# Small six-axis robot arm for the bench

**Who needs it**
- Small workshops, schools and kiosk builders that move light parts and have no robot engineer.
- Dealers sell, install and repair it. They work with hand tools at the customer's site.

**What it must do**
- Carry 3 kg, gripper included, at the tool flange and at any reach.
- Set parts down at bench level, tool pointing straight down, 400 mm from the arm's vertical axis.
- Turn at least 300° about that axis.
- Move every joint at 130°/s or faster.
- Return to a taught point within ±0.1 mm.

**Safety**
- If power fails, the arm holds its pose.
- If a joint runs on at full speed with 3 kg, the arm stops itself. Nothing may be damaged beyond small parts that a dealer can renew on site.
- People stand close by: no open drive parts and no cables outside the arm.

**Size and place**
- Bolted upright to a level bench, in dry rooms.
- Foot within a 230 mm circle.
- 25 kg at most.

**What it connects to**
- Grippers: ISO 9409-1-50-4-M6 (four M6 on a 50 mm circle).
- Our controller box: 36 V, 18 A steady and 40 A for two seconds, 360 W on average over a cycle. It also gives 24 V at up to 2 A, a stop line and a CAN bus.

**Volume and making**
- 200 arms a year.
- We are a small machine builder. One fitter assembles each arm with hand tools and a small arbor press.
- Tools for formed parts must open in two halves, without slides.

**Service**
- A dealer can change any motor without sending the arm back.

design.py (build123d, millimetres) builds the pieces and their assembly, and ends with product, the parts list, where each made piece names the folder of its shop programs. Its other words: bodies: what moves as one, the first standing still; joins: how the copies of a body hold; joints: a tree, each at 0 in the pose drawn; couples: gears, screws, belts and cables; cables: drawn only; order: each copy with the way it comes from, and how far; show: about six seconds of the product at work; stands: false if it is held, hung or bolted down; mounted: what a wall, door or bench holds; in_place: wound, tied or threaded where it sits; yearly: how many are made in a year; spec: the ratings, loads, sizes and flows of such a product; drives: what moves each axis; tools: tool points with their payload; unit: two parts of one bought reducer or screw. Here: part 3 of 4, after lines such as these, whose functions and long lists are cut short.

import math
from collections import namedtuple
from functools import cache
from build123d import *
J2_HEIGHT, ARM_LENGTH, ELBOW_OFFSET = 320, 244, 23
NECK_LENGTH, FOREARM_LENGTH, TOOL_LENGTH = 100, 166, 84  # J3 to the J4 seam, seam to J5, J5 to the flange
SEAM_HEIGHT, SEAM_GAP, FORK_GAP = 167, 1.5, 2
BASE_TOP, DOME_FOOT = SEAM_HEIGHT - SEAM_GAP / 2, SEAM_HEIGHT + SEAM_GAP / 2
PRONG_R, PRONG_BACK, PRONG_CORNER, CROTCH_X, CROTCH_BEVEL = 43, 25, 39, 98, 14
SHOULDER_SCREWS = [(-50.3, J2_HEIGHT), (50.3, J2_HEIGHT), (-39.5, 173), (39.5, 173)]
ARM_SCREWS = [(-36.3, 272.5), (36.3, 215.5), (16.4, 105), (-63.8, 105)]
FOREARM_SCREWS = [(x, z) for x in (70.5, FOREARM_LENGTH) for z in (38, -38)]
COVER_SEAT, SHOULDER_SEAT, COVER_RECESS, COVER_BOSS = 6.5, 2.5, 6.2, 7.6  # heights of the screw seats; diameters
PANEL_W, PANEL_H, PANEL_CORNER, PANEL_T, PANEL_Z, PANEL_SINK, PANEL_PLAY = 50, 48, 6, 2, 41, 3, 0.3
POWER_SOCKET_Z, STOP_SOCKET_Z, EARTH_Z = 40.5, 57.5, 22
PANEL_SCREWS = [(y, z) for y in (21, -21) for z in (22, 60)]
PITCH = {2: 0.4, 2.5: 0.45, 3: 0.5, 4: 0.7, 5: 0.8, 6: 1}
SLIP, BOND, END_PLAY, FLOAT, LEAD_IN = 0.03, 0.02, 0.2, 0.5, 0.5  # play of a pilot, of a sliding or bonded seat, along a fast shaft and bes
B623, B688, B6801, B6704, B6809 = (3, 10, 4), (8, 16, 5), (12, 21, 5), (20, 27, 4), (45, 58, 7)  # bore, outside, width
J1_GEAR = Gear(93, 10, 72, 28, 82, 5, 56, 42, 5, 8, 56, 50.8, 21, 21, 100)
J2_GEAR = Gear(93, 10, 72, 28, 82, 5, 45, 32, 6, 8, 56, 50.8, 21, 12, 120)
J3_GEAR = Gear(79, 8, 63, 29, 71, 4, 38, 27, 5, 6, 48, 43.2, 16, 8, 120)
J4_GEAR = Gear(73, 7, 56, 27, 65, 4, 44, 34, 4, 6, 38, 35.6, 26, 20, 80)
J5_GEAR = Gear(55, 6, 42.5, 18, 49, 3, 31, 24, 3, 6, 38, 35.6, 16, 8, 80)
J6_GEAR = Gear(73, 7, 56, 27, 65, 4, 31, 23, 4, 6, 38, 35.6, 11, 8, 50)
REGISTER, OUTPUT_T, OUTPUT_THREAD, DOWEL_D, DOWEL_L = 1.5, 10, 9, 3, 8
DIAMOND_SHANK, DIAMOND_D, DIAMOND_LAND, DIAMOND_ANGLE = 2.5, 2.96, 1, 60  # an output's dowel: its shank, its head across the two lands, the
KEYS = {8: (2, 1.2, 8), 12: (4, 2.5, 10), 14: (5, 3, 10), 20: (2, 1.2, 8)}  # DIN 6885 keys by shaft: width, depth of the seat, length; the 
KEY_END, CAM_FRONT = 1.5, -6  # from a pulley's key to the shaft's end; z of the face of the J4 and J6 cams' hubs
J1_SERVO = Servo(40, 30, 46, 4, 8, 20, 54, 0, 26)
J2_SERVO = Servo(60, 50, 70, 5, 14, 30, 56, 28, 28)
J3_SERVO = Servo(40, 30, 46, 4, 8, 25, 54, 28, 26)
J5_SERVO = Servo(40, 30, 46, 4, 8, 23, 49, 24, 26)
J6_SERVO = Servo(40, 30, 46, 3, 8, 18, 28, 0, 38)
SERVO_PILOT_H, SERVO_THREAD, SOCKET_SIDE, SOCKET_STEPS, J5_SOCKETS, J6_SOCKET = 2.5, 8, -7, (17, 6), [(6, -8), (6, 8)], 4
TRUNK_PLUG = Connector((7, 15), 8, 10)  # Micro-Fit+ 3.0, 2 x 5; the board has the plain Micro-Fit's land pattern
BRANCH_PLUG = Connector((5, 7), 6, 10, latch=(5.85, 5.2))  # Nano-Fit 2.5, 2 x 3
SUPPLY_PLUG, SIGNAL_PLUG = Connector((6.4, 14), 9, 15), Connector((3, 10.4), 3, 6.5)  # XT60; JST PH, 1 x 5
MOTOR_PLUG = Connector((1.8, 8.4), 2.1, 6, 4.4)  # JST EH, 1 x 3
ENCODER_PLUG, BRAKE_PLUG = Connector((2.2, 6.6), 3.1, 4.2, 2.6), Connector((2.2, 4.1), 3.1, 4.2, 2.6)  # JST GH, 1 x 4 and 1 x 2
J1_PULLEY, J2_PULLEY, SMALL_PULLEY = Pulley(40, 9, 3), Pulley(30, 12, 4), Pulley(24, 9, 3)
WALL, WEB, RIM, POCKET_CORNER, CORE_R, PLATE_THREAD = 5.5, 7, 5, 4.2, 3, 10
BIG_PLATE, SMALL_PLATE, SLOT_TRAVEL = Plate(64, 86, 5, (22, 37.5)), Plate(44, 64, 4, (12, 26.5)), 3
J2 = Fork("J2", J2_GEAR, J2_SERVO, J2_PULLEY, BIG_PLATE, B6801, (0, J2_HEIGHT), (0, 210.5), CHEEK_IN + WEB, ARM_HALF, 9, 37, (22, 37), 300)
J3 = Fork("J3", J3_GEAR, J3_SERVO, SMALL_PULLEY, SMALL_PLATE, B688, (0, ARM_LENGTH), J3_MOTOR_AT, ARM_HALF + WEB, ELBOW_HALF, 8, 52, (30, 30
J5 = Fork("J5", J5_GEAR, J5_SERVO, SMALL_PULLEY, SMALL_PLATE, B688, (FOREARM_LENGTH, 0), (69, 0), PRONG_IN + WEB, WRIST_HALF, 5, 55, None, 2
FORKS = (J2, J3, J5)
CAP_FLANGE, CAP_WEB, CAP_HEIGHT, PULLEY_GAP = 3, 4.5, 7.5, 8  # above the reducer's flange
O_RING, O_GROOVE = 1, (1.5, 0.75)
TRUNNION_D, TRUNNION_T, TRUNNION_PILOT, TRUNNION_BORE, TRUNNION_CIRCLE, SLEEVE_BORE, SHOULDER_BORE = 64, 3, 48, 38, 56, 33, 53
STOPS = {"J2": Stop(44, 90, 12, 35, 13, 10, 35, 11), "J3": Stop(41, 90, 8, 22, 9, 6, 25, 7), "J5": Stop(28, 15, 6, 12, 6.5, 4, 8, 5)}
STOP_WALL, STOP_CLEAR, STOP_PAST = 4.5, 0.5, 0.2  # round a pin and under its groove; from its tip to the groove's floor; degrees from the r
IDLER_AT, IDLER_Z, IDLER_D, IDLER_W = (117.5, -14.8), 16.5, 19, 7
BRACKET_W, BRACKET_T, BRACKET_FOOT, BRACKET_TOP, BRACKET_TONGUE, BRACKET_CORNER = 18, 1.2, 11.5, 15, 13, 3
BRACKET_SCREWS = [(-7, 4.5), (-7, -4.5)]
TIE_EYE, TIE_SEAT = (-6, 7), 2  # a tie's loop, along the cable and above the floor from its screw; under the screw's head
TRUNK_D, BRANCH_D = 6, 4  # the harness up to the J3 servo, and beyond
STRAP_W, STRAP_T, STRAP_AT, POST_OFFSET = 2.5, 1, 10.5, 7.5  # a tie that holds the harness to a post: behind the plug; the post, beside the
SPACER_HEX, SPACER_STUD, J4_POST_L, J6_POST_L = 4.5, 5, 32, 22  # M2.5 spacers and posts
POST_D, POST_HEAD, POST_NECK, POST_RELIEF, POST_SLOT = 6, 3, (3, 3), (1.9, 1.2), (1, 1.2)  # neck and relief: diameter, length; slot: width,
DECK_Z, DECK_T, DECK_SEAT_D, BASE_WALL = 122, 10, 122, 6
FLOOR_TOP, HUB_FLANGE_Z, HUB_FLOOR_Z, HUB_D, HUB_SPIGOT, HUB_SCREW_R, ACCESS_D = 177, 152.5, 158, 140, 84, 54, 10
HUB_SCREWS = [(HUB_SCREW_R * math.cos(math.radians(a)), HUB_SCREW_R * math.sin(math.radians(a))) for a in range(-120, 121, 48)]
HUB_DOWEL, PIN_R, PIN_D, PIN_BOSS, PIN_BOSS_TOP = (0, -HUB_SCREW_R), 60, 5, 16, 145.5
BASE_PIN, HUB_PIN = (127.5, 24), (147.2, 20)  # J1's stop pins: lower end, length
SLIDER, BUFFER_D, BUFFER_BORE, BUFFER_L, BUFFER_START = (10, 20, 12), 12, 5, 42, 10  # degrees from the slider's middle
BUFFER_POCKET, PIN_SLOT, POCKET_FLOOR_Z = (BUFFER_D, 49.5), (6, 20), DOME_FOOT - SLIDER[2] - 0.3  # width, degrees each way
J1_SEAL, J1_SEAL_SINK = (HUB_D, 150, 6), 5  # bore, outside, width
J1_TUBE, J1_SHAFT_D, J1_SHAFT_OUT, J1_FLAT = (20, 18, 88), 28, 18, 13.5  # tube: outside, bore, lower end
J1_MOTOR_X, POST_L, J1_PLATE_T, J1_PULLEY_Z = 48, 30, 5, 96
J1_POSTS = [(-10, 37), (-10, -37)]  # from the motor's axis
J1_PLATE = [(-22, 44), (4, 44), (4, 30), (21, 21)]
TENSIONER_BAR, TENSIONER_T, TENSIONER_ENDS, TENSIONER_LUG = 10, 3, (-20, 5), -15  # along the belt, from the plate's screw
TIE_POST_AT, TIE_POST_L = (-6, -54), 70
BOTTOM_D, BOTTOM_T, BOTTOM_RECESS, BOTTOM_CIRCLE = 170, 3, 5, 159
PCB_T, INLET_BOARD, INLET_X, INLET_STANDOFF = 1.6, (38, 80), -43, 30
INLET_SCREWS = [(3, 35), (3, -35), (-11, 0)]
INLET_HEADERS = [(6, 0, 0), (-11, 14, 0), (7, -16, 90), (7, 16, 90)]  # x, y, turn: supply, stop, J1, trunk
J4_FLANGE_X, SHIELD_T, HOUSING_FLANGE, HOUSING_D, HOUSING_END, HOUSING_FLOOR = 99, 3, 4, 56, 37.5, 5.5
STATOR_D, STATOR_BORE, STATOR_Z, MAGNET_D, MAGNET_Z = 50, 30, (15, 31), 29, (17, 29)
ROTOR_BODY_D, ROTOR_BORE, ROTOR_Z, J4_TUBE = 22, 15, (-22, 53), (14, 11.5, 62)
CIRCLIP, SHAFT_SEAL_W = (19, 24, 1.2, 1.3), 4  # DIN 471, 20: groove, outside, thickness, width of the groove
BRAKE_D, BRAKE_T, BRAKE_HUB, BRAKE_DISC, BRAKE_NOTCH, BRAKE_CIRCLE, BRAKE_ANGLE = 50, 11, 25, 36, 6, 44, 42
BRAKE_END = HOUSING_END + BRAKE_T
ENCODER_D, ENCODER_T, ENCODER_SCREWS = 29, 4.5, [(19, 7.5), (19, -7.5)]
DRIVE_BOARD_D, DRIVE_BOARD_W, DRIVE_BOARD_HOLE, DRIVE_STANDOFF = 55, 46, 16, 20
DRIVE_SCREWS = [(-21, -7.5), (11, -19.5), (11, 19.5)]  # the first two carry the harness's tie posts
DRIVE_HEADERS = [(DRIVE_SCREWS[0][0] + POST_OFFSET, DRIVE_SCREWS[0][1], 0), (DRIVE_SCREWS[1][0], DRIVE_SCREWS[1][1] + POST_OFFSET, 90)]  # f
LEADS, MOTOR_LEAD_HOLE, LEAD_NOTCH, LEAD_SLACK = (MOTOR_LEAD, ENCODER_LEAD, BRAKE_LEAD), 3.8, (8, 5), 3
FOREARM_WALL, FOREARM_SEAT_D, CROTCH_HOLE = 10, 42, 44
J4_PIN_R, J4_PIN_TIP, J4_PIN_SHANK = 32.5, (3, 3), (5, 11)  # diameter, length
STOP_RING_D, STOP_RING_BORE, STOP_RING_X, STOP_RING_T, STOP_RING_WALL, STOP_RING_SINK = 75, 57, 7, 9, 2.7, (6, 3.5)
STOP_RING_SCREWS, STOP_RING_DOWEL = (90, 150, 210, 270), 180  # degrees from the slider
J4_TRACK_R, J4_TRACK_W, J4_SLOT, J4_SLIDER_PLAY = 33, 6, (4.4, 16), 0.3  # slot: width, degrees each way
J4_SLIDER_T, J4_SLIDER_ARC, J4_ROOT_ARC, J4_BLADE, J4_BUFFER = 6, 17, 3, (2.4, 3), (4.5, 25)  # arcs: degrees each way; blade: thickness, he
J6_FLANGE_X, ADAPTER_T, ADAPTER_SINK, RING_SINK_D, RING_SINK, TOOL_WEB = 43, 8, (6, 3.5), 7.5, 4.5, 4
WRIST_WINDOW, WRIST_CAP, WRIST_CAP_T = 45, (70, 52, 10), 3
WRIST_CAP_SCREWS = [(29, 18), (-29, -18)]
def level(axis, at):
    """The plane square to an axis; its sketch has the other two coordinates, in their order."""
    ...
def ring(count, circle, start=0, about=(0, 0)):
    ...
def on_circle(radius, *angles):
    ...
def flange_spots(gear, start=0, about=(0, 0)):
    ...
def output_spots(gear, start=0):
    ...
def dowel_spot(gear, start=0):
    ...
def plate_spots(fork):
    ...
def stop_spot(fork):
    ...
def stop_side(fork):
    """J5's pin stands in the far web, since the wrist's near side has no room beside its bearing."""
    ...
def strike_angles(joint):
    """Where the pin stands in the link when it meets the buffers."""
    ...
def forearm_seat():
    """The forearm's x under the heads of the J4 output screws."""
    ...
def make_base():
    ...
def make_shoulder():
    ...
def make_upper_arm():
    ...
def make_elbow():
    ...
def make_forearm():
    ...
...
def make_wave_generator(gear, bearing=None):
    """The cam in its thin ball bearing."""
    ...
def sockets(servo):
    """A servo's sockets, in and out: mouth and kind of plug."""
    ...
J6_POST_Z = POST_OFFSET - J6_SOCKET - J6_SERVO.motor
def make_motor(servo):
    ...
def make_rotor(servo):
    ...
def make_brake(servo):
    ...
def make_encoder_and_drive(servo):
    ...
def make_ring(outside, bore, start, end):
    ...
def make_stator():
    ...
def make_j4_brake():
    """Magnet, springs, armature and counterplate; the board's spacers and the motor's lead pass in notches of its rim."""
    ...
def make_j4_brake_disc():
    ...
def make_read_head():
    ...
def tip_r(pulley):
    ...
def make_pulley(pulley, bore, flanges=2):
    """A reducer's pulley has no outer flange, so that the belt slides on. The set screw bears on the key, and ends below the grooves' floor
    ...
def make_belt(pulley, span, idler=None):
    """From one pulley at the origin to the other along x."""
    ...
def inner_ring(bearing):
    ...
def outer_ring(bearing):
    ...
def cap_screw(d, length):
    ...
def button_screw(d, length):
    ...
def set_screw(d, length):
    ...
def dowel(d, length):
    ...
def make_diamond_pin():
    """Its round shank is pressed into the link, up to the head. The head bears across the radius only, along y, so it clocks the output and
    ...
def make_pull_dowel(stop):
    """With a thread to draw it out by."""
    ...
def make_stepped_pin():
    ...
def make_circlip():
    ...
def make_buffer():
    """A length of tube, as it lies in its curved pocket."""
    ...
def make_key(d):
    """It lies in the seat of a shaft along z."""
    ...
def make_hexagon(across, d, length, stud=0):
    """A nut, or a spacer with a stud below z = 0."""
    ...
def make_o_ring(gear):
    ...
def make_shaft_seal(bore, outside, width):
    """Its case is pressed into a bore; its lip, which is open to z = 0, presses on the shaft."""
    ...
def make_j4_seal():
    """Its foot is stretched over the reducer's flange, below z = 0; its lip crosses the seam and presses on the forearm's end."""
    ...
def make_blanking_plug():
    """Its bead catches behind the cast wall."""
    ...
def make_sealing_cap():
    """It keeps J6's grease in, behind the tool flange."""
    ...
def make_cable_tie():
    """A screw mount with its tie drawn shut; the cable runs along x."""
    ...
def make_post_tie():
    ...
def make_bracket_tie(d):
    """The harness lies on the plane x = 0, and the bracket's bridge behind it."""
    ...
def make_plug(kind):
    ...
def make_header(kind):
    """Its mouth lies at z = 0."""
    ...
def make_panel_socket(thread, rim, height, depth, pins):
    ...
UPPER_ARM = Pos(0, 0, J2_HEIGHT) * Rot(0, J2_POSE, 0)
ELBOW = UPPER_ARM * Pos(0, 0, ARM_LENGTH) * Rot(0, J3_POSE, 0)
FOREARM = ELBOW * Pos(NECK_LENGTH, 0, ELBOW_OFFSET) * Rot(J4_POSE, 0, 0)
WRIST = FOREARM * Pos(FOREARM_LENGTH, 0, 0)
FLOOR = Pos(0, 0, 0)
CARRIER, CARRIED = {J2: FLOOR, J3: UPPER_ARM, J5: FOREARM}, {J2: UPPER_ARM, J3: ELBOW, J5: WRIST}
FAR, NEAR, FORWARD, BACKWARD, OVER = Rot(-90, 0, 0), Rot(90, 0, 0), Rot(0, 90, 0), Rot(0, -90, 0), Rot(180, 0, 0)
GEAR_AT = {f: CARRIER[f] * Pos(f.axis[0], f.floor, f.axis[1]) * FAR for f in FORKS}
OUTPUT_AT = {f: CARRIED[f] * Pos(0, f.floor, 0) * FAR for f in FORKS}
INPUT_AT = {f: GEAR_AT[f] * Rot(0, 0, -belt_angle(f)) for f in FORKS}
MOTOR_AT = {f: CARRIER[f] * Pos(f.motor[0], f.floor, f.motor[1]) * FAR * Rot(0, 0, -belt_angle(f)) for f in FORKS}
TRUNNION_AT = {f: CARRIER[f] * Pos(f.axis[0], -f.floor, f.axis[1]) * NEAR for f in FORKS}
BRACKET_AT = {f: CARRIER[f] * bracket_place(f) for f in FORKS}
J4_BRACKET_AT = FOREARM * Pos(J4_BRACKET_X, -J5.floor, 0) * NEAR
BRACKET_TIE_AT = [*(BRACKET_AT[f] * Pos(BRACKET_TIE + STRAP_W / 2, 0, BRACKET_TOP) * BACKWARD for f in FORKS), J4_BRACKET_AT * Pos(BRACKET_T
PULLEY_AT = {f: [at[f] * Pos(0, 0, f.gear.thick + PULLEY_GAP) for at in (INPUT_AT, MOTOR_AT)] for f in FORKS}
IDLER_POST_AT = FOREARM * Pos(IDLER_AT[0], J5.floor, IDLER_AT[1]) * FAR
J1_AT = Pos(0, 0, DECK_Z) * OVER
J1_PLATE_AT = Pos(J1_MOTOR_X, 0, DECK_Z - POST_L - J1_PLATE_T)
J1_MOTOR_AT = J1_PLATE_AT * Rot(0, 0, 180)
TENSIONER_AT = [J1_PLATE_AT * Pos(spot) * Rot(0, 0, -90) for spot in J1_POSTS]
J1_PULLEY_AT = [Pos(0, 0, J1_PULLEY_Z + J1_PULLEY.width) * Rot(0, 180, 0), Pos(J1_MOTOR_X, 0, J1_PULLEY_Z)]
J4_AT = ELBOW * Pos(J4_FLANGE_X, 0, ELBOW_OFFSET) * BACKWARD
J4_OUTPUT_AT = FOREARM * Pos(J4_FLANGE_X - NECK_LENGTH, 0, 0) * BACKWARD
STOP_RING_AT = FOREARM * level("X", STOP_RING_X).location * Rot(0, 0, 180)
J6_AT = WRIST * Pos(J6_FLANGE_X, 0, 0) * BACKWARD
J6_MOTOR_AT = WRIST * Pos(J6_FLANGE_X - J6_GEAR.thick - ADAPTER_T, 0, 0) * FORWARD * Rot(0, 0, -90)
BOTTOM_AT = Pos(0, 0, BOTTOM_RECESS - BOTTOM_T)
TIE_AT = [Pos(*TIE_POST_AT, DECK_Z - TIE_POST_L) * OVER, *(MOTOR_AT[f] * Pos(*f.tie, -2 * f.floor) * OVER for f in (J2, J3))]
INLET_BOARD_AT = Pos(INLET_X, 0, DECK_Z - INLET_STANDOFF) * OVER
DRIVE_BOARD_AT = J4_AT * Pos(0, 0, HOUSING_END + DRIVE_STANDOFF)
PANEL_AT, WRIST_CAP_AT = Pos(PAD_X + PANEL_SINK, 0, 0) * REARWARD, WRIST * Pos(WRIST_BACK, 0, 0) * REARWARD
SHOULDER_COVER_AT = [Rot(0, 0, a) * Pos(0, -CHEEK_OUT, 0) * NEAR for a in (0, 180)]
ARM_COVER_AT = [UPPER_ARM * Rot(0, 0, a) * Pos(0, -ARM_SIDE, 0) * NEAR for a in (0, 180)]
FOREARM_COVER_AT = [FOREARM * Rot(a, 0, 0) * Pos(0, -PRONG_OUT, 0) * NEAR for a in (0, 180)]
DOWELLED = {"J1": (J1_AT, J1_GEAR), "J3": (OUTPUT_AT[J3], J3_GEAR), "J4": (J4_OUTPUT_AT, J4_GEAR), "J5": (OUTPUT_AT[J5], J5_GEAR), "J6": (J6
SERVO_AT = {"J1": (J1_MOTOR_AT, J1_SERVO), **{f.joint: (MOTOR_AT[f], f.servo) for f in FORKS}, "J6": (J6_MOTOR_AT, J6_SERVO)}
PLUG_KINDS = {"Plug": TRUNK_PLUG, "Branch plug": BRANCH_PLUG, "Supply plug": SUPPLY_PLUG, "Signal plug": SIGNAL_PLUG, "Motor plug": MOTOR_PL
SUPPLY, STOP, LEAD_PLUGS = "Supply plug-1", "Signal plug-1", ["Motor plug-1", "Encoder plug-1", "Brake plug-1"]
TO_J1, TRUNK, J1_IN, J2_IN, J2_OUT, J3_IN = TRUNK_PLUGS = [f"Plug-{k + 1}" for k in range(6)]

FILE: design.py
J4_IN, J4_OUT, J3_OUT, J5_IN, J5_OUT, J6_IN = BRANCH_PLUGS = [f"Branch plug-{k + 1}" for k in range(6)]
ON_INLET, ON_J4, POSTED = [SUPPLY, STOP, TO_J1, TRUNK], [J4_IN, J4_OUT, *LEAD_PLUGS], [J4_IN, J4_OUT, J6_IN]
ON_SERVO = {"J1": [J1_IN], "J2": [J2_IN, J2_OUT], "J3": [J3_IN, J3_OUT], "J5": [J5_IN, J5_OUT], "J6": [J6_IN]}


def kind_of(plug):
    return PLUG_KINDS[plug.rpartition("-")[0]]


PLUG_AT = {plug: board * Pos(x, y, PCB_T + kind_of(plug).header) * Rot(0, 0, turn)
           for board, plugs, spots in ((INLET_BOARD_AT, ON_INLET, INLET_HEADERS), (DRIVE_BOARD_AT, ON_J4, DRIVE_HEADERS + [lead.header for lead in LEADS]))
           for plug, (x, y, turn) in zip(plugs, spots)}
PLUG_AT.update({plug: at * mouth for j, (at, servo) in SERVO_AT.items() for plug, (mouth, _) in zip(ON_SERVO[j], sockets(servo))})


def above(frame, spots, z, piece):
    return [frame * Pos(*spot, z) * piece for spot in spots]


def below(frame, spots, z, piece):
    return [frame * Pos(*spot, z) * OVER * piece for spot in spots]


def output_screws(frame, gear, wall, length):
    return below(frame, output_spots(gear), -gear.reach - wall, cap_screw(gear.out_screw, length))


def pulley_screw(at, pulley, bore, length):
    return at * Pos(0, (key_top(bore) if bore in KEYS else J1_FLAT) + length, pulley.width / 2) * FAR * set_screw(pulley.screw, length)


def pulley_key(at, d, end):
    return at * Pos(0, 0, pulley_key_z(d, end)) * make_key(d)


def stop_pin(fork):
    (x, z), side, stop = stop_spot(fork), stop_side(fork), STOPS[fork.joint]
    return CARRIER[fork] * Pos(x, side * (fork.half - stop.depth + STOP_CLEAR), z) * (FAR if side > 0 else NEAR) * make_pull_dowel(stop)


def buffer_places(fork):
    """At the low and the high end of the range."""
    middle = CARRIED[fork] * level("Y", stop_side(fork) * (fork.half - STOPS[fork.joint].depth / 2)).location
    low, high = strike_angles(fork.joint)
    return [middle * Rot(0, 0, low) * OVER, middle * Rot(0, 0, high)]


def span(fork):
    return math.dist(fork.axis, fork.motor)


def input_bearings(fork):
    return [INPUT_AT[fork] * Pos(0, 0, z) for z in (-fork.gear.reach, fork.gear.thick + REGISTER)]


if __name__ == "__main__":
    j2_belt, j3_belt, j5_belt = (PULLEY_AT[f][1] for f in FORKS)
    trunnion, sleeve, bracket, small_plate, buffer, post_tie = make_trunnion(), make_cable_sleeve(), make_cable_bracket(), make_small_motor_plate(), make_buffer(), make_post_tie()
    shoulder_cover, forearm_cover, tensioner, tie = make_shoulder_cover(), make_forearm_cover(), make_j1_tensioner(), make_cable_tie()
    j2_buffer, j3_buffer, j4_buffer, j5_buffer, j4_post = make_j2_buffer(), make_j3_buffer(), make_j4_buffer(), make_j5_buffer(), make_j4_tie_post()

    support = [TRUNNION_AT[f] * Pos(0, 0, -WEB - FORK_GAP - B6809[2]) for f in FORKS]
    assembly = Compound(children=[
        FLOOR * make_base(),  # Base-1
        FLOOR * make_shoulder(),  # Shoulder-1
        UPPER_ARM * make_upper_arm(),  # Upper arm-1
        ELBOW * make_elbow(),  # Elbow-1
        FOREARM * make_forearm(),  # Forearm-1
        WRIST * make_wrist(),  # Wrist-1
        J6_AT * make_wrist_ring(),  # Wrist ring-1
        J6_AT * make_tool_flange(),  # Tool flange-1
        *[at * shoulder_cover for at in SHOULDER_COVER_AT],  # Shoulder cover
        ARM_COVER_AT[0] * make_near_arm_cover(),  # Near arm cover-1
        ARM_COVER_AT[1] * make_far_arm_cover(),  # Far arm cover-1
        *[at * forearm_cover for at in FOREARM_COVER_AT],  # Forearm cover
        *[s for at in SHOULDER_COVER_AT for s in above(at, SHOULDER_SCREWS, SHOULDER_SEAT, cap_screw(3, 8))],  # Shoulder cover screw
        *[s for at, way in zip(ARM_COVER_AT, (1, -1)) for s in above(at, [(way * x, z) for x, z in ARM_SCREWS], COVER_SEAT, cap_screw(3, 12))],  # Arm cover screw
        *[s for at in FOREARM_COVER_AT for s in above(at, FOREARM_SCREWS, COVER_SEAT, cap_screw(3, 12))],  # Forearm cover screw
        WRIST_CAP_AT * make_wrist_cap(),  # Wrist cap-1
        *above(WRIST_CAP_AT, [(-y, z) for y, z in WRIST_CAP_SCREWS], WRIST_CAP_T, button_screw(3, 8)),  # Wrist cap screw
        FOREARM * Pos(CROTCH_X, 0, 0) * FORWARD * make_blanking_plug(),  # Blanking plug-1

        BOTTOM_AT * make_bottom_plate(),  # Bottom plate-1
        *below(BOTTOM_AT, ring(6, BOTTOM_CIRCLE, 30), 0, button_screw(3, 8)),  # Bottom plate screw
        Pos(*TIE_POST_AT, DECK_Z) * OVER * make_hexagon(5.5, 3, TIE_POST_L, 6),  # Tie post-1
        *[at * tie for at in TIE_AT],  # Cable tie
        *[at * Pos(0, 0, TIE_SEAT) * button_screw(3, 8) for at in TIE_AT],  # Tie screw
        *below(FLOOR, inlet_spots(), DECK_Z, make_hexagon(5.5, 3, INLET_STANDOFF, 6)),  # Inlet standoff
        INLET_BOARD_AT * make_inlet_board(),  # Inlet board-1
        *above(INLET_BOARD_AT, INLET_SCREWS, PCB_T, cap_screw(3, 8)),  # Inlet board screw
        PANEL_AT * make_panel(),  # Panel-1
        *above(PANEL_AT, PANEL_SCREWS, PANEL_T, button_screw(3, 8)),  # Panel screw
        PANEL_AT * Pos(0, EARTH_Z, PANEL_T) * button_screw(4, 8),  # Earth screw-1
        PANEL_AT * Pos(0, POWER_SOCKET_Z, PANEL_T) * make_panel_socket(16, 21, 3.5, 22, 4),  # Power socket-1
        PANEL_AT * Pos(0, POWER_SOCKET_Z, -3) * make_hexagon(19, 16, 3),  # Power socket nut-1
        PANEL_AT * Pos(0, STOP_SOCKET_Z, PANEL_T) * make_panel_socket(8, 10, 2.1, 14, 5),  # Stop socket-1
        PANEL_AT * Pos(0, STOP_SOCKET_Z, -2) * make_hexagon(10, 8, 2),  # Stop socket nut-1
        PLUG_AT[SUPPLY] * make_header(SUPPLY_PLUG),  # Supply header-1
        PLUG_AT[SUPPLY] * make_plug(SUPPLY_PLUG),  # Supply plug-1
        PLUG_AT[STOP] * make_header(SIGNAL_PLUG),  # Signal header-1
        PLUG_AT[STOP] * make_plug(SIGNAL_PLUG),  # Signal plug-1
        *[PLUG_AT[plug] * make_header(TRUNK_PLUG) for plug in (TO_J1, TRUNK)],  # Header
        *[PLUG_AT[plug] * make_plug(TRUNK_PLUG) for plug in TRUNK_PLUGS],  # Plug
        *[PLUG_AT[plug] * make_header(BRANCH_PLUG) for plug in (J4_IN, J4_OUT)],  # Branch header
        *[PLUG_AT[plug] * make_plug(BRANCH_PLUG) for plug in BRANCH_PLUGS],  # Branch plug
        PLUG_AT["Motor plug-1"] * make_header(MOTOR_PLUG),  # Motor header-1
        PLUG_AT["Motor plug-1"] * make_plug(MOTOR_PLUG),  # Motor plug-1
        PLUG_AT["Encoder plug-1"] * make_header(ENCODER_PLUG),  # Encoder header-1
        PLUG_AT["Encoder plug-1"] * make_plug(ENCODER_PLUG),  # Encoder plug-1
        PLUG_AT["Brake plug-1"] * make_header(BRAKE_PLUG),  # Brake header-1
        PLUG_AT["Brake plug-1"] * make_plug(BRAKE_PLUG),  # Brake plug-1
        *[PLUG_AT[plug] * Pos(-POST_OFFSET, 0, BRANCH_PLUG.out + STRAP_AT) * post_tie for plug in POSTED],  # Post tie
        *[at * Pos(*dowel_spot(gear)[0], -gear.reach - DOWEL_L / 2) * make_diamond_pin() for at, gear in DOWELLED.values()],  # Output dowel

        J1_AT * Rot(0, 0, 30) * make_reducer(J1_GEAR),  # J1 reducer-1
        J1_AT * make_flexspline(J1_GEAR),  # J1 flexspline-1
        J1_AT * Rot(0, 0, 180) * make_wave_generator(J1_GEAR),  # J1 wave generator-1
        *above(J1_AT, flange_spots(J1_GEAR, 30), J1_GEAR.thick, cap_screw(5, 20)),  # J1 reducer screw
        *output_screws(J1_AT, J1_GEAR, HUB_FLOOR_Z - DECK_Z - J1_GEAR.reach, 16),  # J1 output screw
        FLOOR * make_j1_hub(),  # J1 hub-1
        *below(FLOOR, HUB_SCREWS, HUB_FLOOR_Z, cap_screw(5, 18)),  # J1 hub screw
        Pos(*HUB_DOWEL, DOME_FOOT - 7) * dowel(4, 12),  # J1 hub dowel-1
        Pos(PIN_R, 0, BASE_PIN[0]) * dowel(PIN_D, BASE_PIN[1]),  # Base stop pin-1
        Pos(-PIN_R, 0, HUB_PIN[0]) * dowel(PIN_D, HUB_PIN[1]),  # Hub stop pin-1
        Pos(-PIN_R, 0, POCKET_FLOOR_Z) * make_j1_stop_slider(),  # J1 stop slider-1
        *[Pos(0, 0, POCKET_FLOOR_Z) * Rot(0, 0, 180 + a) * buffer for a in (BUFFER_START, -BUFFER_START - math.degrees(BUFFER_L / PIN_R))],  # J1 buffer
        Pos(0, 0, HUB_FLOOR_Z) * make_j1_cable_tube(),  # J1 cable tube-1
        Pos(0, 0, BASE_TOP - J1_SEAL_SINK) * make_shaft_seal(*J1_SEAL),  # J1 seal-1
        *below(J1_PLATE_AT, J1_POSTS, J1_PLATE_T + POST_L, make_hexagon(7, 4, POST_L, 8)),  # J1 post
        J1_PLATE_AT * make_j1_motor_plate(),  # J1 motor plate-1
        *[at * tensioner for at in TENSIONER_AT],  # J1 tensioner
        *below(J1_PLATE_AT, J1_POSTS, -TENSIONER_T, cap_screw(4, 16)),  # J1 plate screw
        *[J1_PLATE_AT * Pos(J1_PLATE[0][0] - 12, y, J1_PLATE_T / 2) * BACKWARD * cap_screw(3, 12) for _, y in J1_POSTS],  # J1 tension screw
        J1_MOTOR_AT * make_motor(J1_SERVO),  # J1 motor-1
        J1_PLATE_AT * make_rotor(J1_SERVO),  # J1 rotor-1
        J1_MOTOR_AT * make_encoder_and_drive(J1_SERVO),  # J1 encoder and drive-1
        *above(J1_PLATE_AT, servo_spots(J1_SERVO), J1_PLATE_T, button_screw(4, 12)),  # J1 motor screw
        J1_PULLEY_AT[0] * make_pulley(J1_PULLEY, J1_SHAFT_D, 1),  # J1 input pulley-1
        J1_PULLEY_AT[1] * make_pulley(J1_PULLEY, J1_SERVO.shaft),  # J1 motor pulley-1
        pulley_key(J1_PLATE_AT, J1_SERVO.shaft, J1_SERVO.reach),  # J1 key-1
        *[pulley_screw(at, J1_PULLEY, bore, 4) for at, bore in zip(J1_PULLEY_AT, (J1_SHAFT_D, J1_SERVO.shaft))],  # J1 set screw
        Pos(0, 0, J1_PULLEY_Z) * make_belt(J1_PULLEY, J1_MOTOR_X),  # J1 belt-1

        GEAR_AT[J2] * make_reducer(J2_GEAR),  # J2 reducer-1
        OUTPUT_AT[J2] * make_flexspline(J2_GEAR),  # J2 flexspline-1
        INPUT_AT[J2] * make_wave_generator(J2_GEAR, J2.bearing),  # J2 wave generator-1
        *above(GEAR_AT[J2], flange_spots(J2_GEAR), J2_GEAR.thick + CAP_FLANGE, cap_screw(5, 20)),  # J2 reducer screw
        *output_screws(OUTPUT_AT[J2], J2_GEAR, J2.wall, 16),  # J2 output screw
        INPUT_AT[J2] * make_j2_input_shaft(),  # J2 input shaft-1
        INPUT_AT[J2] * Pos(0, 0, key_z(J2_GEAR)) * make_key(J2_GEAR.shaft),  # J2 key-1
        *[at * inner_ring(J2.bearing) for at in input_bearings(J2)],  # J2 input bearing inner ring
        *[at * outer_ring(J2.bearing) for at in input_bearings(J2)],  # J2 input bearing outer ring
        GEAR_AT[J2] * Pos(0, 0, J2_GEAR.thick) * make_j2_input_cap(),  # J2 input cap-1
        GEAR_AT[J2] * Pos(0, 0, J2_GEAR.thick + O_GROOVE[1] / 2) * make_o_ring(J2_GEAR),  # J2 O-ring-1
        MOTOR_AT[J2] * make_motor(J2_SERVO),  # J2 motor-1
        MOTOR_AT[J2] * make_rotor(J2_SERVO),  # J2 rotor-1
        MOTOR_AT[J2] * make_brake(J2_SERVO),  # J2 brake-1
        MOTOR_AT[J2] * make_encoder_and_drive(J2_SERVO),  # J2 encoder and drive-1
        MOTOR_AT[J2] * make_big_motor_plate(),  # Big motor plate-1
        *above(MOTOR_AT[J2], servo_spots(J2_SERVO), BIG_PLATE.thick, cap_screw(5, 12)),  # J2 motor screw
        *[Pos(x, J2.floor + BIG_PLATE.thick, z) * FAR * cap_screw(4, 12) for x, z in plate_spots(J2)],  # J2 plate screw
        PULLEY_AT[J2][0] * make_pulley(J2_PULLEY, J2_GEAR.shaft, 1),  # J2 input pulley-1
        PULLEY_AT[J2][1] * make_pulley(J2_PULLEY, J2_SERVO.shaft),  # J2 motor pulley-1
        pulley_key(INPUT_AT[J2], J2_GEAR.shaft, shaft_end(J2)),  # J2 pulley key-1
        pulley_key(MOTOR_AT[J2], J2_SERVO.shaft, J2_SERVO.reach),  # J2 motor key-1
        *[pulley_screw(at, J2_PULLEY, bore, 3) for at, bore in zip(PULLEY_AT[J2], (J2_GEAR.shaft, J2_SERVO.shaft))],  # J2 set screw
        j2_belt * make_belt(J2_PULLEY, span(J2)),  # J2 belt-1

        GEAR_AT[J3] * make_reducer(J3_GEAR),  # J3 reducer-1
        OUTPUT_AT[J3] * make_flexspline(J3_GEAR),  # J3 flexspline-1
        INPUT_AT[J3] * make_wave_generator(J3_GEAR, J3.bearing),  # J3 wave generator-1
        *above(GEAR_AT[J3], flange_spots(J3_GEAR), J3_GEAR.thick + CAP_FLANGE, cap_screw(4, 18)),  # J3 reducer screw
        *output_screws(OUTPUT_AT[J3], J3_GEAR, J3.wall, 16),  # J3 output screw
        INPUT_AT[J3] * make_j3_input_shaft(),  # J3 input shaft-1
        GEAR_AT[J3] * Pos(0, 0, J3_GEAR.thick) * make_j3_input_cap(),  # J3 input cap-1
        GEAR_AT[J3] * Pos(0, 0, J3_GEAR.thick + O_GROOVE[1] / 2) * make_o_ring(J3_GEAR),  # J3 O-ring-1
        MOTOR_AT[J3] * make_motor(J3_SERVO),  # J3 motor-1
        MOTOR_AT[J3] * make_rotor(J3_SERVO),  # J3 rotor-1
        MOTOR_AT[J3] * make_brake(J3_SERVO),  # J3 brake-1
        MOTOR_AT[J3] * make_encoder_and_drive(J3_SERVO),  # J3 encoder and drive-1
        j3_belt * make_belt(SMALL_PULLEY, span(J3)),  # J3 belt-1

        GEAR_AT[J5] * make_reducer(J5_GEAR),  # J5 reducer-1
        OUTPUT_AT[J5] * make_flexspline(J5_GEAR),  # J5 flexspline-1
        INPUT_AT[J5] * make_wave_generator(J5_GEAR, J5.bearing),  # J5 wave generator-1
        *above(GEAR_AT[J5], flange_spots(J5_GEAR), J5_GEAR.thick + CAP_FLANGE, cap_screw(3, 16)),  # J5 reducer screw
        *output_screws(OUTPUT_AT[J5], J5_GEAR, J5.wall, 12),  # J5 output screw
        INPUT_AT[J5] * make_j5_input_shaft(),  # J5 input shaft-1
        GEAR_AT[J5] * Pos(0, 0, J5_GEAR.thick) * make_j5_input_cap(),  # J5 input cap-1
        GEAR_AT[J5] * Pos(0, 0, J5_GEAR.thick + O_GROOVE[1] / 2) * make_o_ring(J5_GEAR),  # J5 O-ring-1
        MOTOR_AT[J5] * make_motor(J5_SERVO),  # J5 motor-1
        MOTOR_AT[J5] * make_rotor(J5_SERVO),  # J5 rotor-1
        MOTOR_AT[J5] * make_brake(J5_SERVO),  # J5 brake-1
        MOTOR_AT[J5] * make_encoder_and_drive(J5_SERVO),  # J5 encoder and drive-1
        j5_belt * make_belt(SMALL_PULLEY, span(J5), (IDLER_AT[0] - J5.motor[0], -IDLER_AT[1])),  # J5 belt-1
        IDLER_POST_AT * make_idler_post(),  # Idler post-1
        IDLER_POST_AT * Pos(0, 0, IDLER_Z) * make_idler_roller(),  # Idler roller-1
        IDLER_POST_AT * Pos(0, 0, IDLER_Z) * inner_ring(B623),  # Idler inner ring-1
        IDLER_POST_AT * Pos(0, 0, IDLER_Z) * outer_ring(B623),  # Idler outer ring-1
        IDLER_POST_AT * Pos(0, 0, IDLER_Z + B623[2]) * cap_screw(3, 25),  # Idler screw-1

        *[at * inner_ring(B688) for f in (J3, J5) for at in input_bearings(f)],  # Input bearing inner ring
        *[at * outer_ring(B688) for f in (J3, J5) for at in input_bearings(f)],  # Input bearing outer ring
        *[INPUT_AT[f] * Pos(0, 0, key_z(f.gear)) * make_key(f.gear.shaft) for f in (J3, J5)],  # Key
        *[MOTOR_AT[f] * small_plate for f in (J3, J5)],  # Small motor plate
        *[s for f in (J3, J5) for s in above(MOTOR_AT[f], servo_spots(f.servo), SMALL_PLATE.thick, cap_screw(4, 10))],  # Motor screw
        *[CARRIER[f] * Pos(x, f.floor + SMALL_PLATE.thick, z) * FAR * cap_screw(4, 10) for f in (J3, J5) for x, z in plate_spots(f)],  # Plate screw
        *[PULLEY_AT[f][0] * make_pulley(SMALL_PULLEY, f.gear.shaft, 1) for f in (J3, J5)],  # Input pulley
        *[PULLEY_AT[f][1] * make_pulley(SMALL_PULLEY, f.servo.shaft) for f in (J3, J5)],  # Pulley
        *[pulley_key(at, f.gear.shaft, end) for f in (J3, J5) for at, end in ((INPUT_AT[f], shaft_end(f)), (MOTOR_AT[f], f.servo.reach))],  # Pulley key
        *[pulley_screw(at, SMALL_PULLEY, f.gear.shaft, 4) for f in (J3, J5) for at in PULLEY_AT[f]],  # Set screw
        *[TRUNNION_AT[f] * trunnion for f in FORKS],  # Trunnion
        *[s for f in FORKS for s in above(TRUNNION_AT[f], ring(4, TRUNNION_CIRCLE, 45), TRUNNION_T, cap_screw(3, 8))],  # Trunnion screw
        *[at * inner_ring(B6809) for at in support],  # Support bearing inner ring
        *[at * outer_ring(B6809) for at in support],  # Support bearing outer ring
        *[TRUNNION_AT[f] * Pos(0, 0, TRUNNION_T) * sleeve for f in FORKS],  # Cable sleeve
        stop_pin(J2),  # J2 stop pin-1
        stop_pin(J3),  # J3 stop pin-1
        stop_pin(J5),  # J5 stop pin-1
        *[at * j2_buffer for at in buffer_places(J2)],  # J2 buffer
        *[at * j3_buffer for at in buffer_places(J3)],  # J3 buffer
        *[at * j5_buffer for at in buffer_places(J5)],  # J5 buffer
        *[BRACKET_AT[f] * bracket for f in FORKS],  # Cable bracket
        *[s for f in FORKS for s in above(BRACKET_AT[f], BRACKET_SCREWS, BRACKET_T, button_screw(3, 6))],  # Bracket screw
        J4_BRACKET_AT * make_j4_cable_bracket(),  # J4 cable bracket-1
        *above(J4_BRACKET_AT, BRACKET_SCREWS, BRACKET_T, button_screw(3, 6)),  # J4 bracket screw
        BRACKET_TIE_AT[0] * make_bracket_tie(TRUNK_D),  # Trunk tie-1
        *[at * make_bracket_tie(BRANCH_D) for at in BRACKET_TIE_AT[1:]],  # Branch tie

        J4_AT * make_reducer(J4_GEAR),  # J4 reducer-1
        J4_OUTPUT_AT * make_flexspline(J4_GEAR),  # J4 flexspline-1
        J4_AT * make_wave_generator(J4_GEAR),  # J4 wave generator-1
        *below(J4_AT, flange_spots(J4_GEAR), 0, cap_screw(4, 20)),  # J4 reducer screw
        *output_screws(J4_OUTPUT_AT, J4_GEAR, FOREARM_WALL, 16),  # J4 output screw
        J4_AT * make_j4_end_shield(),  # J4 end shield-1
        J4_AT * Pos(0, 0, J4_GEAR.thick + O_GROOVE[1] / 2) * make_o_ring(J4_GEAR),  # J4 O-ring-1
        J4_AT * make_j4_motor_housing(),  # J4 motor housing-1
        J4_AT * make_j4_rotor_shaft(),  # J4 rotor shaft-1
        *[J4_AT * Pos(0, 0, z) * make_key(J4_GEAR.shaft) for z in J4_KEY_Z],  # J4 key
        J4_AT * Pos(0, 0, CAM_FRONT - CIRCLIP[2]) * make_circlip(),  # J4 circlip-1
        J4_OUTPUT_AT * Pos(0, 0, OUTPUT_T - J4_GEAR.reach) * OVER * make_shaft_seal(J4_GEAR.shaft, J4_GEAR.centre, SHAFT_SEAL_W),  # J4 shaft seal-1
        *[J4_AT * Pos(0, 0, z) * inner_ring(B6704) for z in J4_BEARING_Z],  # J4 rotor bearing inner ring
        *[J4_AT * Pos(0, 0, z) * outer_ring(B6704) for z in J4_BEARING_Z],  # J4 rotor bearing outer ring
        J4_AT * make_stator(),  # J4 stator-1
        J4_AT * make_ring(MAGNET_D, ROTOR_BODY_D + 0.04, *MAGNET_Z),  # J4 rotor-1
        J4_AT * Pos(0, 0, HOUSING_END) * make_j4_brake(),  # J4 brake-1
        J4_AT * Pos(0, 0, HOUSING_END) * make_j4_brake_disc(),  # J4 brake disc-1
        *above(J4_AT, BRAKE_SCREWS, BRAKE_END, cap_screw(2.5, 16)),  # J4 brake screw
        J4_AT * make_ring(ENCODER_D, J4_GEAR.shaft + BOND, BRAKE_END + 1, BRAKE_END + ENCODER_T),  # J4 encoder ring-1
        J4_AT * Pos(0, 0, BRAKE_END) * make_read_head(),  # J4 encoder head-1
        *above(J4_AT, ENCODER_SCREWS, BRAKE_END + ENCODER_T, cap_screw(2, 8)),  # J4 encoder screw
        *above(J4_AT, DRIVE_SCREWS, HOUSING_END, make_hexagon(SPACER_HEX, 2.5, DRIVE_STANDOFF, SPACER_STUD)),  # J4 board spacer
        DRIVE_BOARD_AT * make_j4_drive_board(),  # J4 drive board-1
        *above(DRIVE_BOARD_AT, DRIVE_SCREWS[2:], PCB_T, cap_screw(2.5, 6)),  # J4 board screw
        *above(DRIVE_BOARD_AT, DRIVE_SCREWS[:2], PCB_T, j4_post),  # J4 tie post
        FOREARM * Pos(forearm_seat(), 0, 0) * FORWARD * make_j4_cable_tube(),  # J4 cable tube-1
        J4_AT * Pos(*J4_PIN_AT, J4_FLANGE_X - NECK_LENGTH - STOP_RING_X + STOP_CLEAR) * make_stepped_pin(),  # J4 stop pin-1
        STOP_RING_AT * make_j4_stop_ring(),  # J4 stop ring-1
        STOP_RING_AT * Pos(0, 0, STOP_RING_WALL + J4_SLIDER_T) * OVER * make_j4_stop_slider(),  # J4 stop slider-1
        *[STOP_RING_AT * Pos(0, 0, STOP_RING_WALL + J4_SLIDER_T / 2) * Rot(a, 0, 0) * Rot(0, 0, J4_SLIDER_ARC) * j4_buffer for a in (0, 180)],  # J4 buffer
        STOP_RING_AT * Rot(0, 0, STOP_RING_DOWEL) * Pos(J4_TRACK_R, 0, STOP_RING_T - DOWEL_L / 2) * dowel(DOWEL_D, DOWEL_L),  # J4 stop dowel-1
        *below(STOP_RING_AT, on_circle(J4_TRACK_R, *STOP_RING_SCREWS), STOP_RING_SINK[1], cap_screw(3, 12)),  # J4 stop ring screw
        ELBOW * Pos(NECK_LENGTH - SEAM_GAP / 2, 0, ELBOW_OFFSET) * FORWARD * make_j4_seal(),  # J4 seal-1

        J6_AT * make_reducer(J6_GEAR),  # J6 reducer-1
        J6_AT * make_flexspline(J6_GEAR),  # J6 flexspline-1
        J6_AT * Rot(0, 0, 90) * make_wave_generator(J6_GEAR),  # J6 wave generator-1
        *below(J6_AT, flange_spots(J6_GEAR), RING_FRONT + RING_SINK, cap_screw(4, 30)),  # J6 reducer screw
        *output_screws(J6_AT, J6_GEAR, TOOL_WEB, 10),  # J6 output screw
        J6_AT * make_j6_motor_adapter(),  # J6 motor adapter-1
        J6_MOTOR_AT * make_motor(J6_SERVO),  # J6 motor-1
        J6_MOTOR_AT * make_rotor(J6_SERVO),  # J6 rotor-1
        J6_MOTOR_AT * make_encoder_and_drive(J6_SERVO),  # J6 encoder and drive-1
        *below(J6_AT, servo_spots(J6_SERVO), J6_GEAR.thick + ADAPTER_SINK[1], cap_screw(3, 10)),  # J6 motor screw
        J6_AT * Rot(0, 0, 90) * Pos(0, 0, key_z(J6_GEAR) + 1) * make_key(J6_GEAR.shaft),  # J6 key-1
        J6_AT * Pos(0, 0, CAM_FRONT) * OVER * cap_screw(3, 8),  # J6 end screw-1
        PLUG_AT[J6_IN] * Pos(-POST_OFFSET, 0, 0) * make_j6_tie_post(),  # J6 tie post-1

        J6_AT * Pos(0, 0, -J6_GEAR.reach) * make_sealing_cap(),  # J6 sealing cap-1
    ])


# ------------------------------------------------------------------ the product's lists
def point(frame, *at):
    return [round(v, 3) for v in (frame * Pos(*at)).position]


def way(frame, *along):
    return [round(v, 6) for v in (frame * Pos(*along)).position - frame.position]


def made(material, finish, *names, **more):
    return {name: {"folder": name.lower().replace(" ", "_"), "material": material, "finish": finish, **more} for name in names}


def bought(what, *names, **more):
    return {name: {"bought": what, **more} for name in names}


def thread(d, start, end, male=False, pitch=None):
    return {"male": male, "d": d, "pitch": pitch or PITCH[d], "from": list(start), "to": list(end)}


def reducer_pieces(j, gear, kind, grams):
    what = f"strain wave reducer {kind}, {gear.ratio}:1, with crossed roller output bearing and lip seal"
    tapped = [thread(gear.out_screw, (*s, -gear.reach), (*s, OUTPUT_THREAD - gear.reach)) for s in output_spots(gear)]
    parts = (("reducer", "blackened steel", {}), ("flexspline", "steel", {"threads": tapped}), ("wave generator", "steel", {}))
    return {f"{j} {part}": {"bought": what, "material": "steel", "finish": finish, "grams": g, **more} for (part, finish, more), g in zip(parts, grams)}


def servo_pieces(j, servo, watts, grams):
    what = f"integrated servo motor {servo.square} mm, 36 V {watts} W, 3000 rpm rated and 3600 at most, with keyed shaft, CAN drive, stop input and battery-free multi-turn absolute encoder"
    what += " and 24 V spring brake" * bool(servo.brake) + " and shaft seal" * (servo is J6_SERVO)
    tapped = [thread(servo.screw, (*s, 0), (*s, -SERVO_THREAD)) for s in servo_spots(servo)]
    tapped += [thread(2.5, (servo.square / 2, 0, J6_POST_Z), (servo.square / 2 - SPACER_STUD - 1, 0, J6_POST_Z))] * (servo is J6_SERVO)
    end = {"threads": [thread(3, (0, 0, servo.reach), (0, 0, servo.reach - 7))]} if servo is J6_SERVO else {}
    parts = [("motor", "black paint", {"threads": tapped}), ("rotor", "steel", end), ("encoder and drive", "#27364f paint", {})] + [("brake", "aluminium", {})] * bool(servo.brake)
    return {f"{j} {part}": {"bought": what, "finish": finish, "grams": g, **more} for (part, finish, more), g in zip(parts, grams)}


def bearing_pieces(name, size, grams):
    return {f"{name} {part} ring": {"bought": f"sealed ball bearing {size}", "material": "steel", "finish": "steel", "grams": g} for part, g in zip(("inner", "outer"), grams)}


def pulley_piece(name, pulley, bore, flanges="two flanges"):
    tapped = [thread(pulley.screw, (0, tip_r(pulley), pulley.width / 2), (0, key_top(bore) if bore in KEYS else bore / 2, pulley.width / 2))]
    return bought(f"timing pulley HTD 3M, {pulley.teeth} teeth, {flanges}, bore {bore}" + " with keyway" * (bore in KEYS), name, material="aluminium", finish="aluminium", threads=tapped)


def connector_pieces(plug, what, grams):
    return {**bought(f"keyed plug, {what}", plug, finish="black plastic", grams=grams), **bought(f"keyed board header, {what}", header_of(plug), finish="black plastic", grams=grams)}


def header_of(plug):
    return plug.replace("Plug", "Header").replace("plug", "header")


def spacer_piece(name, d, length, stud):
    ends = [thread(d, (0, 0, length), (0, 0, length - min(10, length - 2))), thread(d, (0, 0, 0), (0, 0, -stud), True)]
    return bought(f"hexagon spacer M{d} x {length}, male and female", name, material="steel", finish="zinc steel", threads=ends)


def socket_pieces(name, what, d, pitch, nut, finish, grams):
    return {**bought(what, name, finish=finish, grams=grams, threads=[thread(d, (0, 0, 0), (0, 0, -10), True, pitch)]),
            **bought(f"panel nut M{d}x{pitch}", f"{name} nut", material="brass", finish="nickel", threads=[thread(d, (0, 0, nut), (0, 0, 0), False, pitch)])}


# All screws into metal go in with medium thread locker, but for those of the covers, the boards and the panel.
SCREWS = {  # name: standard, count
    "Shoulder cover screw": ("ISO4762 M3x8", 8), "Arm cover screw": ("ISO4762 M3x12", 8), "Forearm cover screw": ("ISO4762 M3x12", 8), "Wrist cap screw": ("ISO7380 M3x8", 2),
    "Bottom plate screw": ("ISO7380 M3x8", 6), "Tie screw": ("ISO7380 M3x8", 3), "Inlet board screw": ("ISO4762 M3x8", 3), "Panel screw": ("ISO7380 M3x8", 4), "Earth screw": ("ISO7380 M4x8", 1),
    "J1 reducer screw": ("ISO4762 M5x20", 6), "J1 output screw": ("ISO4762 M5x16", 8), "J1 hub screw": ("ISO4762 M5x18", 6), "J1 plate screw": ("ISO4762 M4x16", 2),
    "J1 tension screw": ("ISO4762 M3x12", 2), "J1 motor screw": ("ISO7380 M4x12", 4), "J1 set screw": ("ISO4026 M3x4", 2),
    "J2 reducer screw": ("ISO4762 M5x20", 6), "J2 output screw": ("ISO4762 M6x16", 8), "J2 motor screw": ("ISO4762 M5x12", 4), "J2 plate screw": ("ISO4762 M4x12", 4), "J2 set screw": ("ISO4026 M4x3", 2),
    "J3 reducer screw": ("ISO4762 M4x18", 6), "J3 output screw": ("ISO4762 M5x16", 6), "J5 reducer screw": ("ISO4762 M3x16", 6), "J5 output screw": ("ISO4762 M3x12", 6), "Idler screw": ("ISO4762 M3x25", 1),
    "Motor screw": ("ISO4762 M4x10", 8), "Plate screw": ("ISO4762 M4x10", 8), "Set screw": ("ISO4026 M3x4", 4), "Trunnion screw": ("ISO4762 M3x8", 12), "Bracket screw": ("ISO7380 M3x6", 6),
    "J4 reducer screw": ("ISO4762 M4x20", 6), "J4 output screw": ("ISO4762 M4x16", 6), "J4 brake screw": ("ISO4762 M2.5x16", 3), "J4 encoder screw": ("ISO4762 M2x8", 2), "J4 board screw": ("ISO4762 M2.5x6", 1),
    "J4 stop ring screw": ("ISO4762 M3x12", 4), "J4 bracket screw": ("ISO7380 M3x6", 2),
    "J6 reducer screw": ("ISO4762 M4x30", 6), "J6 output screw": ("ISO4762 M4x10", 6), "J6 motor screw": ("ISO4762 M3x10", 4), "J6 end screw": ("ISO4762 M3x8", 1),
}
WHITE, RUBBER, HARDENED = "#f1ebf0 paint", dict(material="rubber NBR", finish="black rubber"), dict(material="bearing steel 100Cr6", finish="steel")
J4_BRAKE = "thin spring brake 50 mm, bore 20 with keyway, 24 V 5 W, 0.3 N m"
PIECES = {
    **made("aluminium A356", WHITE, "Base", "Shoulder", "Upper arm", "Elbow", "Forearm", "Wrist"),
    **made("ABS", WHITE, "Shoulder cover", "Near arm cover", "Far arm cover", "Forearm cover"),
    **made("PA12", WHITE, "Wrist cap"),
    **made("aluminium 6061-T6", "#101012 anodised aluminium", "Wrist ring", "J1 hub"),
    **made("aluminium 6061-T6", "chrome", "Tool flange"),
    **made("aluminium 6061-T6", "aluminium", "Trunnion", "J2 input cap", "J3 input cap", "J5 input cap", "Idler post", "Idler roller", "J4 end shield", "J4 motor housing", "J4 stop ring", "J6 motor adapter"),
    **made("aluminium 6061-T6", "aluminium", "J1 motor plate", "J1 tensioner", "Big motor plate", "Small motor plate"),
    **made("steel C45", "steel", "J2 input shaft", "J3 input shaft", "J5 input shaft", "J4 rotor shaft", "J1 stop slider"),
    **made("alloy steel 42CrMo4", "steel", "J4 stop slider"),  # quenched and tempered bar
    **made("free-cutting steel 11SMnPb30", "zinc steel", "J4 tie post", "J6 tie post", threads=[thread(2.5, (0, 0, -POST_RELIEF[1]), (0, 0, -SPACER_STUD), True)]),
    **made("acetal (POM)", "white plastic", "J1 cable tube", "J4 cable tube", "Cable sleeve"),
    **made("TPU", "black rubber", "J2 buffer", "J3 buffer", "J4 buffer", "J5 buffer"),  # 75 Shore D
    **made("steel DC01", "zinc steel", "Bottom plate", "Cable bracket", "J4 cable bracket"),
    **made("aluminium 5052-H32", WHITE, "Panel"),
    **made("FR4", "green", "Inlet board", "J4 drive board"),
    **reducer_pieces("J1", J1_GEAR, "size 20, hollow shaft", (940, 240, 200)), **reducer_pieces("J2", J2_GEAR, "size 20, high torque", (725, 130, 125)), **reducer_pieces("J3", J3_GEAR, "size 17", (495, 100, 85)),
    **reducer_pieces("J4", J4_GEAR, "size 14, hollow", (490, 95, 60)), **reducer_pieces("J5", J5_GEAR, "size 14, flat", (135, 80, 65)), **reducer_pieces("J6", J6_GEAR, "size 14", (400, 70, 50)),
    **servo_pieces("J1", J1_SERVO, 100, (380, 100, 110)), **servo_pieces("J2", J2_SERVO, 200, (700, 280, 220, 420)), **servo_pieces("J3", J3_SERVO, 100, (380, 110, 110, 200)),
    **servo_pieces("J5", J5_SERVO, 50, (290, 80, 110, 170)), **servo_pieces("J6", J6_SERVO, 30, (160, 40, 130)),
    **bought("frameless servo motor 50 mm, 36 V 50 W, 0.16 N m", "J4 stator", finish="copper", grams=105),
    **bought("frameless servo motor 50 mm, 36 V 50 W, 0.16 N m", "J4 rotor", finish="nickel", grams=30),
    **bought("multi-turn absolute ring encoder, 17 bit, bore 20", "J4 encoder ring", finish="steel", grams=12),
    **bought("multi-turn absolute ring encoder, 17 bit, bore 20", "J4 encoder head", finish="black plastic", grams=4),
    **bought(J4_BRAKE, "J4 brake", finish="zinc steel", grams=90, threads=[thread(2, (*s, BRAKE_T), (*s, BRAKE_T - 5)) for s in ENCODER_SCREWS]),
    **bought(J4_BRAKE, "J4 brake disc", finish="steel", grams=15),
    **pulley_piece("J1 input pulley", J1_PULLEY, J1_SHAFT_D, "one flange"), **pulley_piece("J1 motor pulley", J1_PULLEY, J1_SERVO.shaft), **pulley_piece("Pulley", SMALL_PULLEY, J3_GEAR.shaft),
    **pulley_piece("Input pulley", SMALL_PULLEY, J3_GEAR.shaft, "one flange"), **pulley_piece("J2 input pulley", J2_PULLEY, J2_GEAR.shaft, "one flange"), **pulley_piece("J2 motor pulley", J2_PULLEY, J2_SERVO.shaft),
    **{f"{j} belt": {"bought": f"timing belt HTD {size}", "material": "rubber CR", "finish": "black rubber"} for j, size in (("J1", "216-3M-6"), ("J2", "309-3M-9"), ("J3", "348-3M-6"), ("J5", "267-3M-6"))},
    # The small bearings are sealed on both sides. With the O-rings, J4's shaft seal and that of the J6 motor, they close the reducers' grease rooms.
    **bearing_pieces("J2 input bearing", "6801-2RS C3, 12 x 21 x 5", (2, 4)), **bearing_pieces("Input bearing", "688-2RS MC5, 8 x 16 x 5", (1.5, 2.5)),  # play 0.011 to 0.025, and 0.013 to 0.020
    **bought("BEARING 623", "Idler inner ring", "Idler outer ring"),
    **bearing_pieces("J4 rotor bearing", "6704-2RS C3, 20 x 27 x 4", (2, 4)), **bearing_pieces("Support bearing", "6809-2RS C3, 45 x 58 x 7", (15, 25)),
    **{name: {"bought": f"parallel key DIN 6885 A {size}", "material": "steel", "finish": "steel"}
       for size, names in (("5x5x10", ["J2 motor key"]), ("4x4x10", ["J2 key", "J2 pulley key"]), ("2x2x8", ["Key", "Pulley key", "J1 key", "J4 key", "J6 key"])) for name in names},
    **bought(f"hardened diamond locating pin, shank {DIAMOND_SHANK} m6, head {DIAMOND_D}, {DOWEL_L} long", "Output dowel", **HARDENED),
    **bought("ISO2338 3x8", "J4 stop dowel"), **bought("ISO2338 4x12", "J1 hub dowel"), **bought("circlip DIN 471 20 x 1.2", "J4 circlip", material="spring steel", finish="blackened steel"),
    **{f"{where} stop pin": {"bought": f"hardened dowel ISO 8734 {PIN_D}x{length}", **HARDENED} for where, (_, length) in (("Base", BASE_PIN), ("Hub", HUB_PIN))},
    **{f"{j} stop pin": {"bought": f"hardened pull dowel {stop.pin}x{stop.length}", **HARDENED} for j, stop in STOPS.items()},
    **bought("hardened stepped locating pin, shank {} x {}, tip {} x {}".format(*J4_PIN_SHANK, *J4_PIN_TIP), "J4 stop pin", **HARDENED),
    **bought(f"urethane spring tube {BUFFER_D} x {BUFFER_BORE} x {BUFFER_L}, 95 Shore A", "J1 buffer", material="polyurethane rubber", finish="orange rubber"),
    **bought("cable tie 3 mm on an M3 screw mount", "Cable tie", material="PA6", finish="white plastic"),
    **bought(f"cable tie {STRAP_W} mm", "Post tie", "Trunk tie", "Branch tie", material="PA6", finish="white plastic", flexible=True),
    **spacer_piece("J1 post", 4, POST_L, 8), **spacer_piece("Tie post", 3, TIE_POST_L, 6), **spacer_piece("Inlet standoff", 3, INLET_STANDOFF, 6),
    **spacer_piece("J4 board spacer", 2.5, DRIVE_STANDOFF, SPACER_STUD),
    **{f"{j} O-ring": {"bought": f"ORING {gear.rear + 2}x{O_RING}"} for j, gear in (("J2", J2_GEAR), ("J3", J3_GEAR), ("J4", J4_GEAR), ("J5", J5_GEAR))},
    # J6's motor screws stand where an O-ring would lie, so both faces of its adapter are bedded in liquid gasket.
    **bought("sealing cap 11 x 4", "J6 sealing cap", **RUBBER),
    **bought("rotary shaft seal 140 x 150 x 6", "J1 seal", **RUBBER), **bought("rotary shaft seal 20 x 26 x 4", "J4 shaft seal", **RUBBER), **bought("axial lip seal 73", "J4 seal", **RUBBER),
    **bought("blanking plug 44", "Blanking plug", material="rubber EPDM", finish="white rubber"),
    **connector_pieces("Plug", "10-pole Micro-Fit+ 3.0, 13 A a contact", 3), **connector_pieces("Branch plug", "6-pole Nano-Fit 2.5, 8 A a contact", 1),
    **connector_pieces("Supply plug", "2-pole XT60, 30 A and 60 A peak", 4), **connector_pieces("Signal plug", "5-pole JST PH, 2 A a contact", 0.5),
    **connector_pieces("Motor plug", "3-pole JST EH, 3 A a contact", 0.4), **connector_pieces("Encoder plug", "4-pole JST GH, 1 A a contact", 0.2), **connector_pieces("Brake plug", "2-pole JST GH, 1 A a contact", 0.1),
    **socket_pieces("Power socket", "keyed 4-pole panel socket M16, 60 V, 20 A a contact", 16, 1, 3, "#6dbb3c plastic", 14), **socket_pieces("Stop socket", "keyed 5-pole panel socket M8, 30 V 3 A", 8, 0.5, 2, "nickel", 5),
    **{name: {"bought": standard, **({"finish": "stainless steel"} if "cover" in name or name in ("Panel screw", "Earth screw") else {})} for name, (standard, _) in SCREWS.items()},
}


def one(*names):
    return [name if name.rpartition("-")[2].isdigit() else f"{name}-1" for name in names]


def screws(name, group=0, groups=1):
    """All copies of a screw, or those of one of several joints that share it."""
    count = SCREWS[name][1] // groups
    return [f"{name}-{group * count + k + 1}" for k in range(count)]


def several(name, *numbers):
    return [f"{name}-{k + 1}" for k in numbers]


def put(copies, frame=None, along=(0, 0, 1), travel=60):
    return {"put": copies, **({"from": way(frame, *along), "travel": travel} if frame else {})}


def group(name, frame, along, travel, *steps):
    return [{"group": name, "steps": [s for step in steps for s in (step if isinstance(step, list) else [step])]}, put([f"@{name}"], frame, along, travel)]


def unit(j, *parts):
    return one(*(f"{j} {part}" for part in parts if f"{j} {part}" in PIECES))


def gear_unit(j):
    return unit(j, "reducer", "flexspline", "wave generator")


def servo_unit(j):
    return unit(j, "motor", "brake", "encoder and drive", "rotor")


DOWN, SIDEWAYS = (0, 0, -1), (0, 1, 0)
DOWEL = {j: f"Output dowel-{k + 1}" for k, j in enumerate(DOWELLED)}
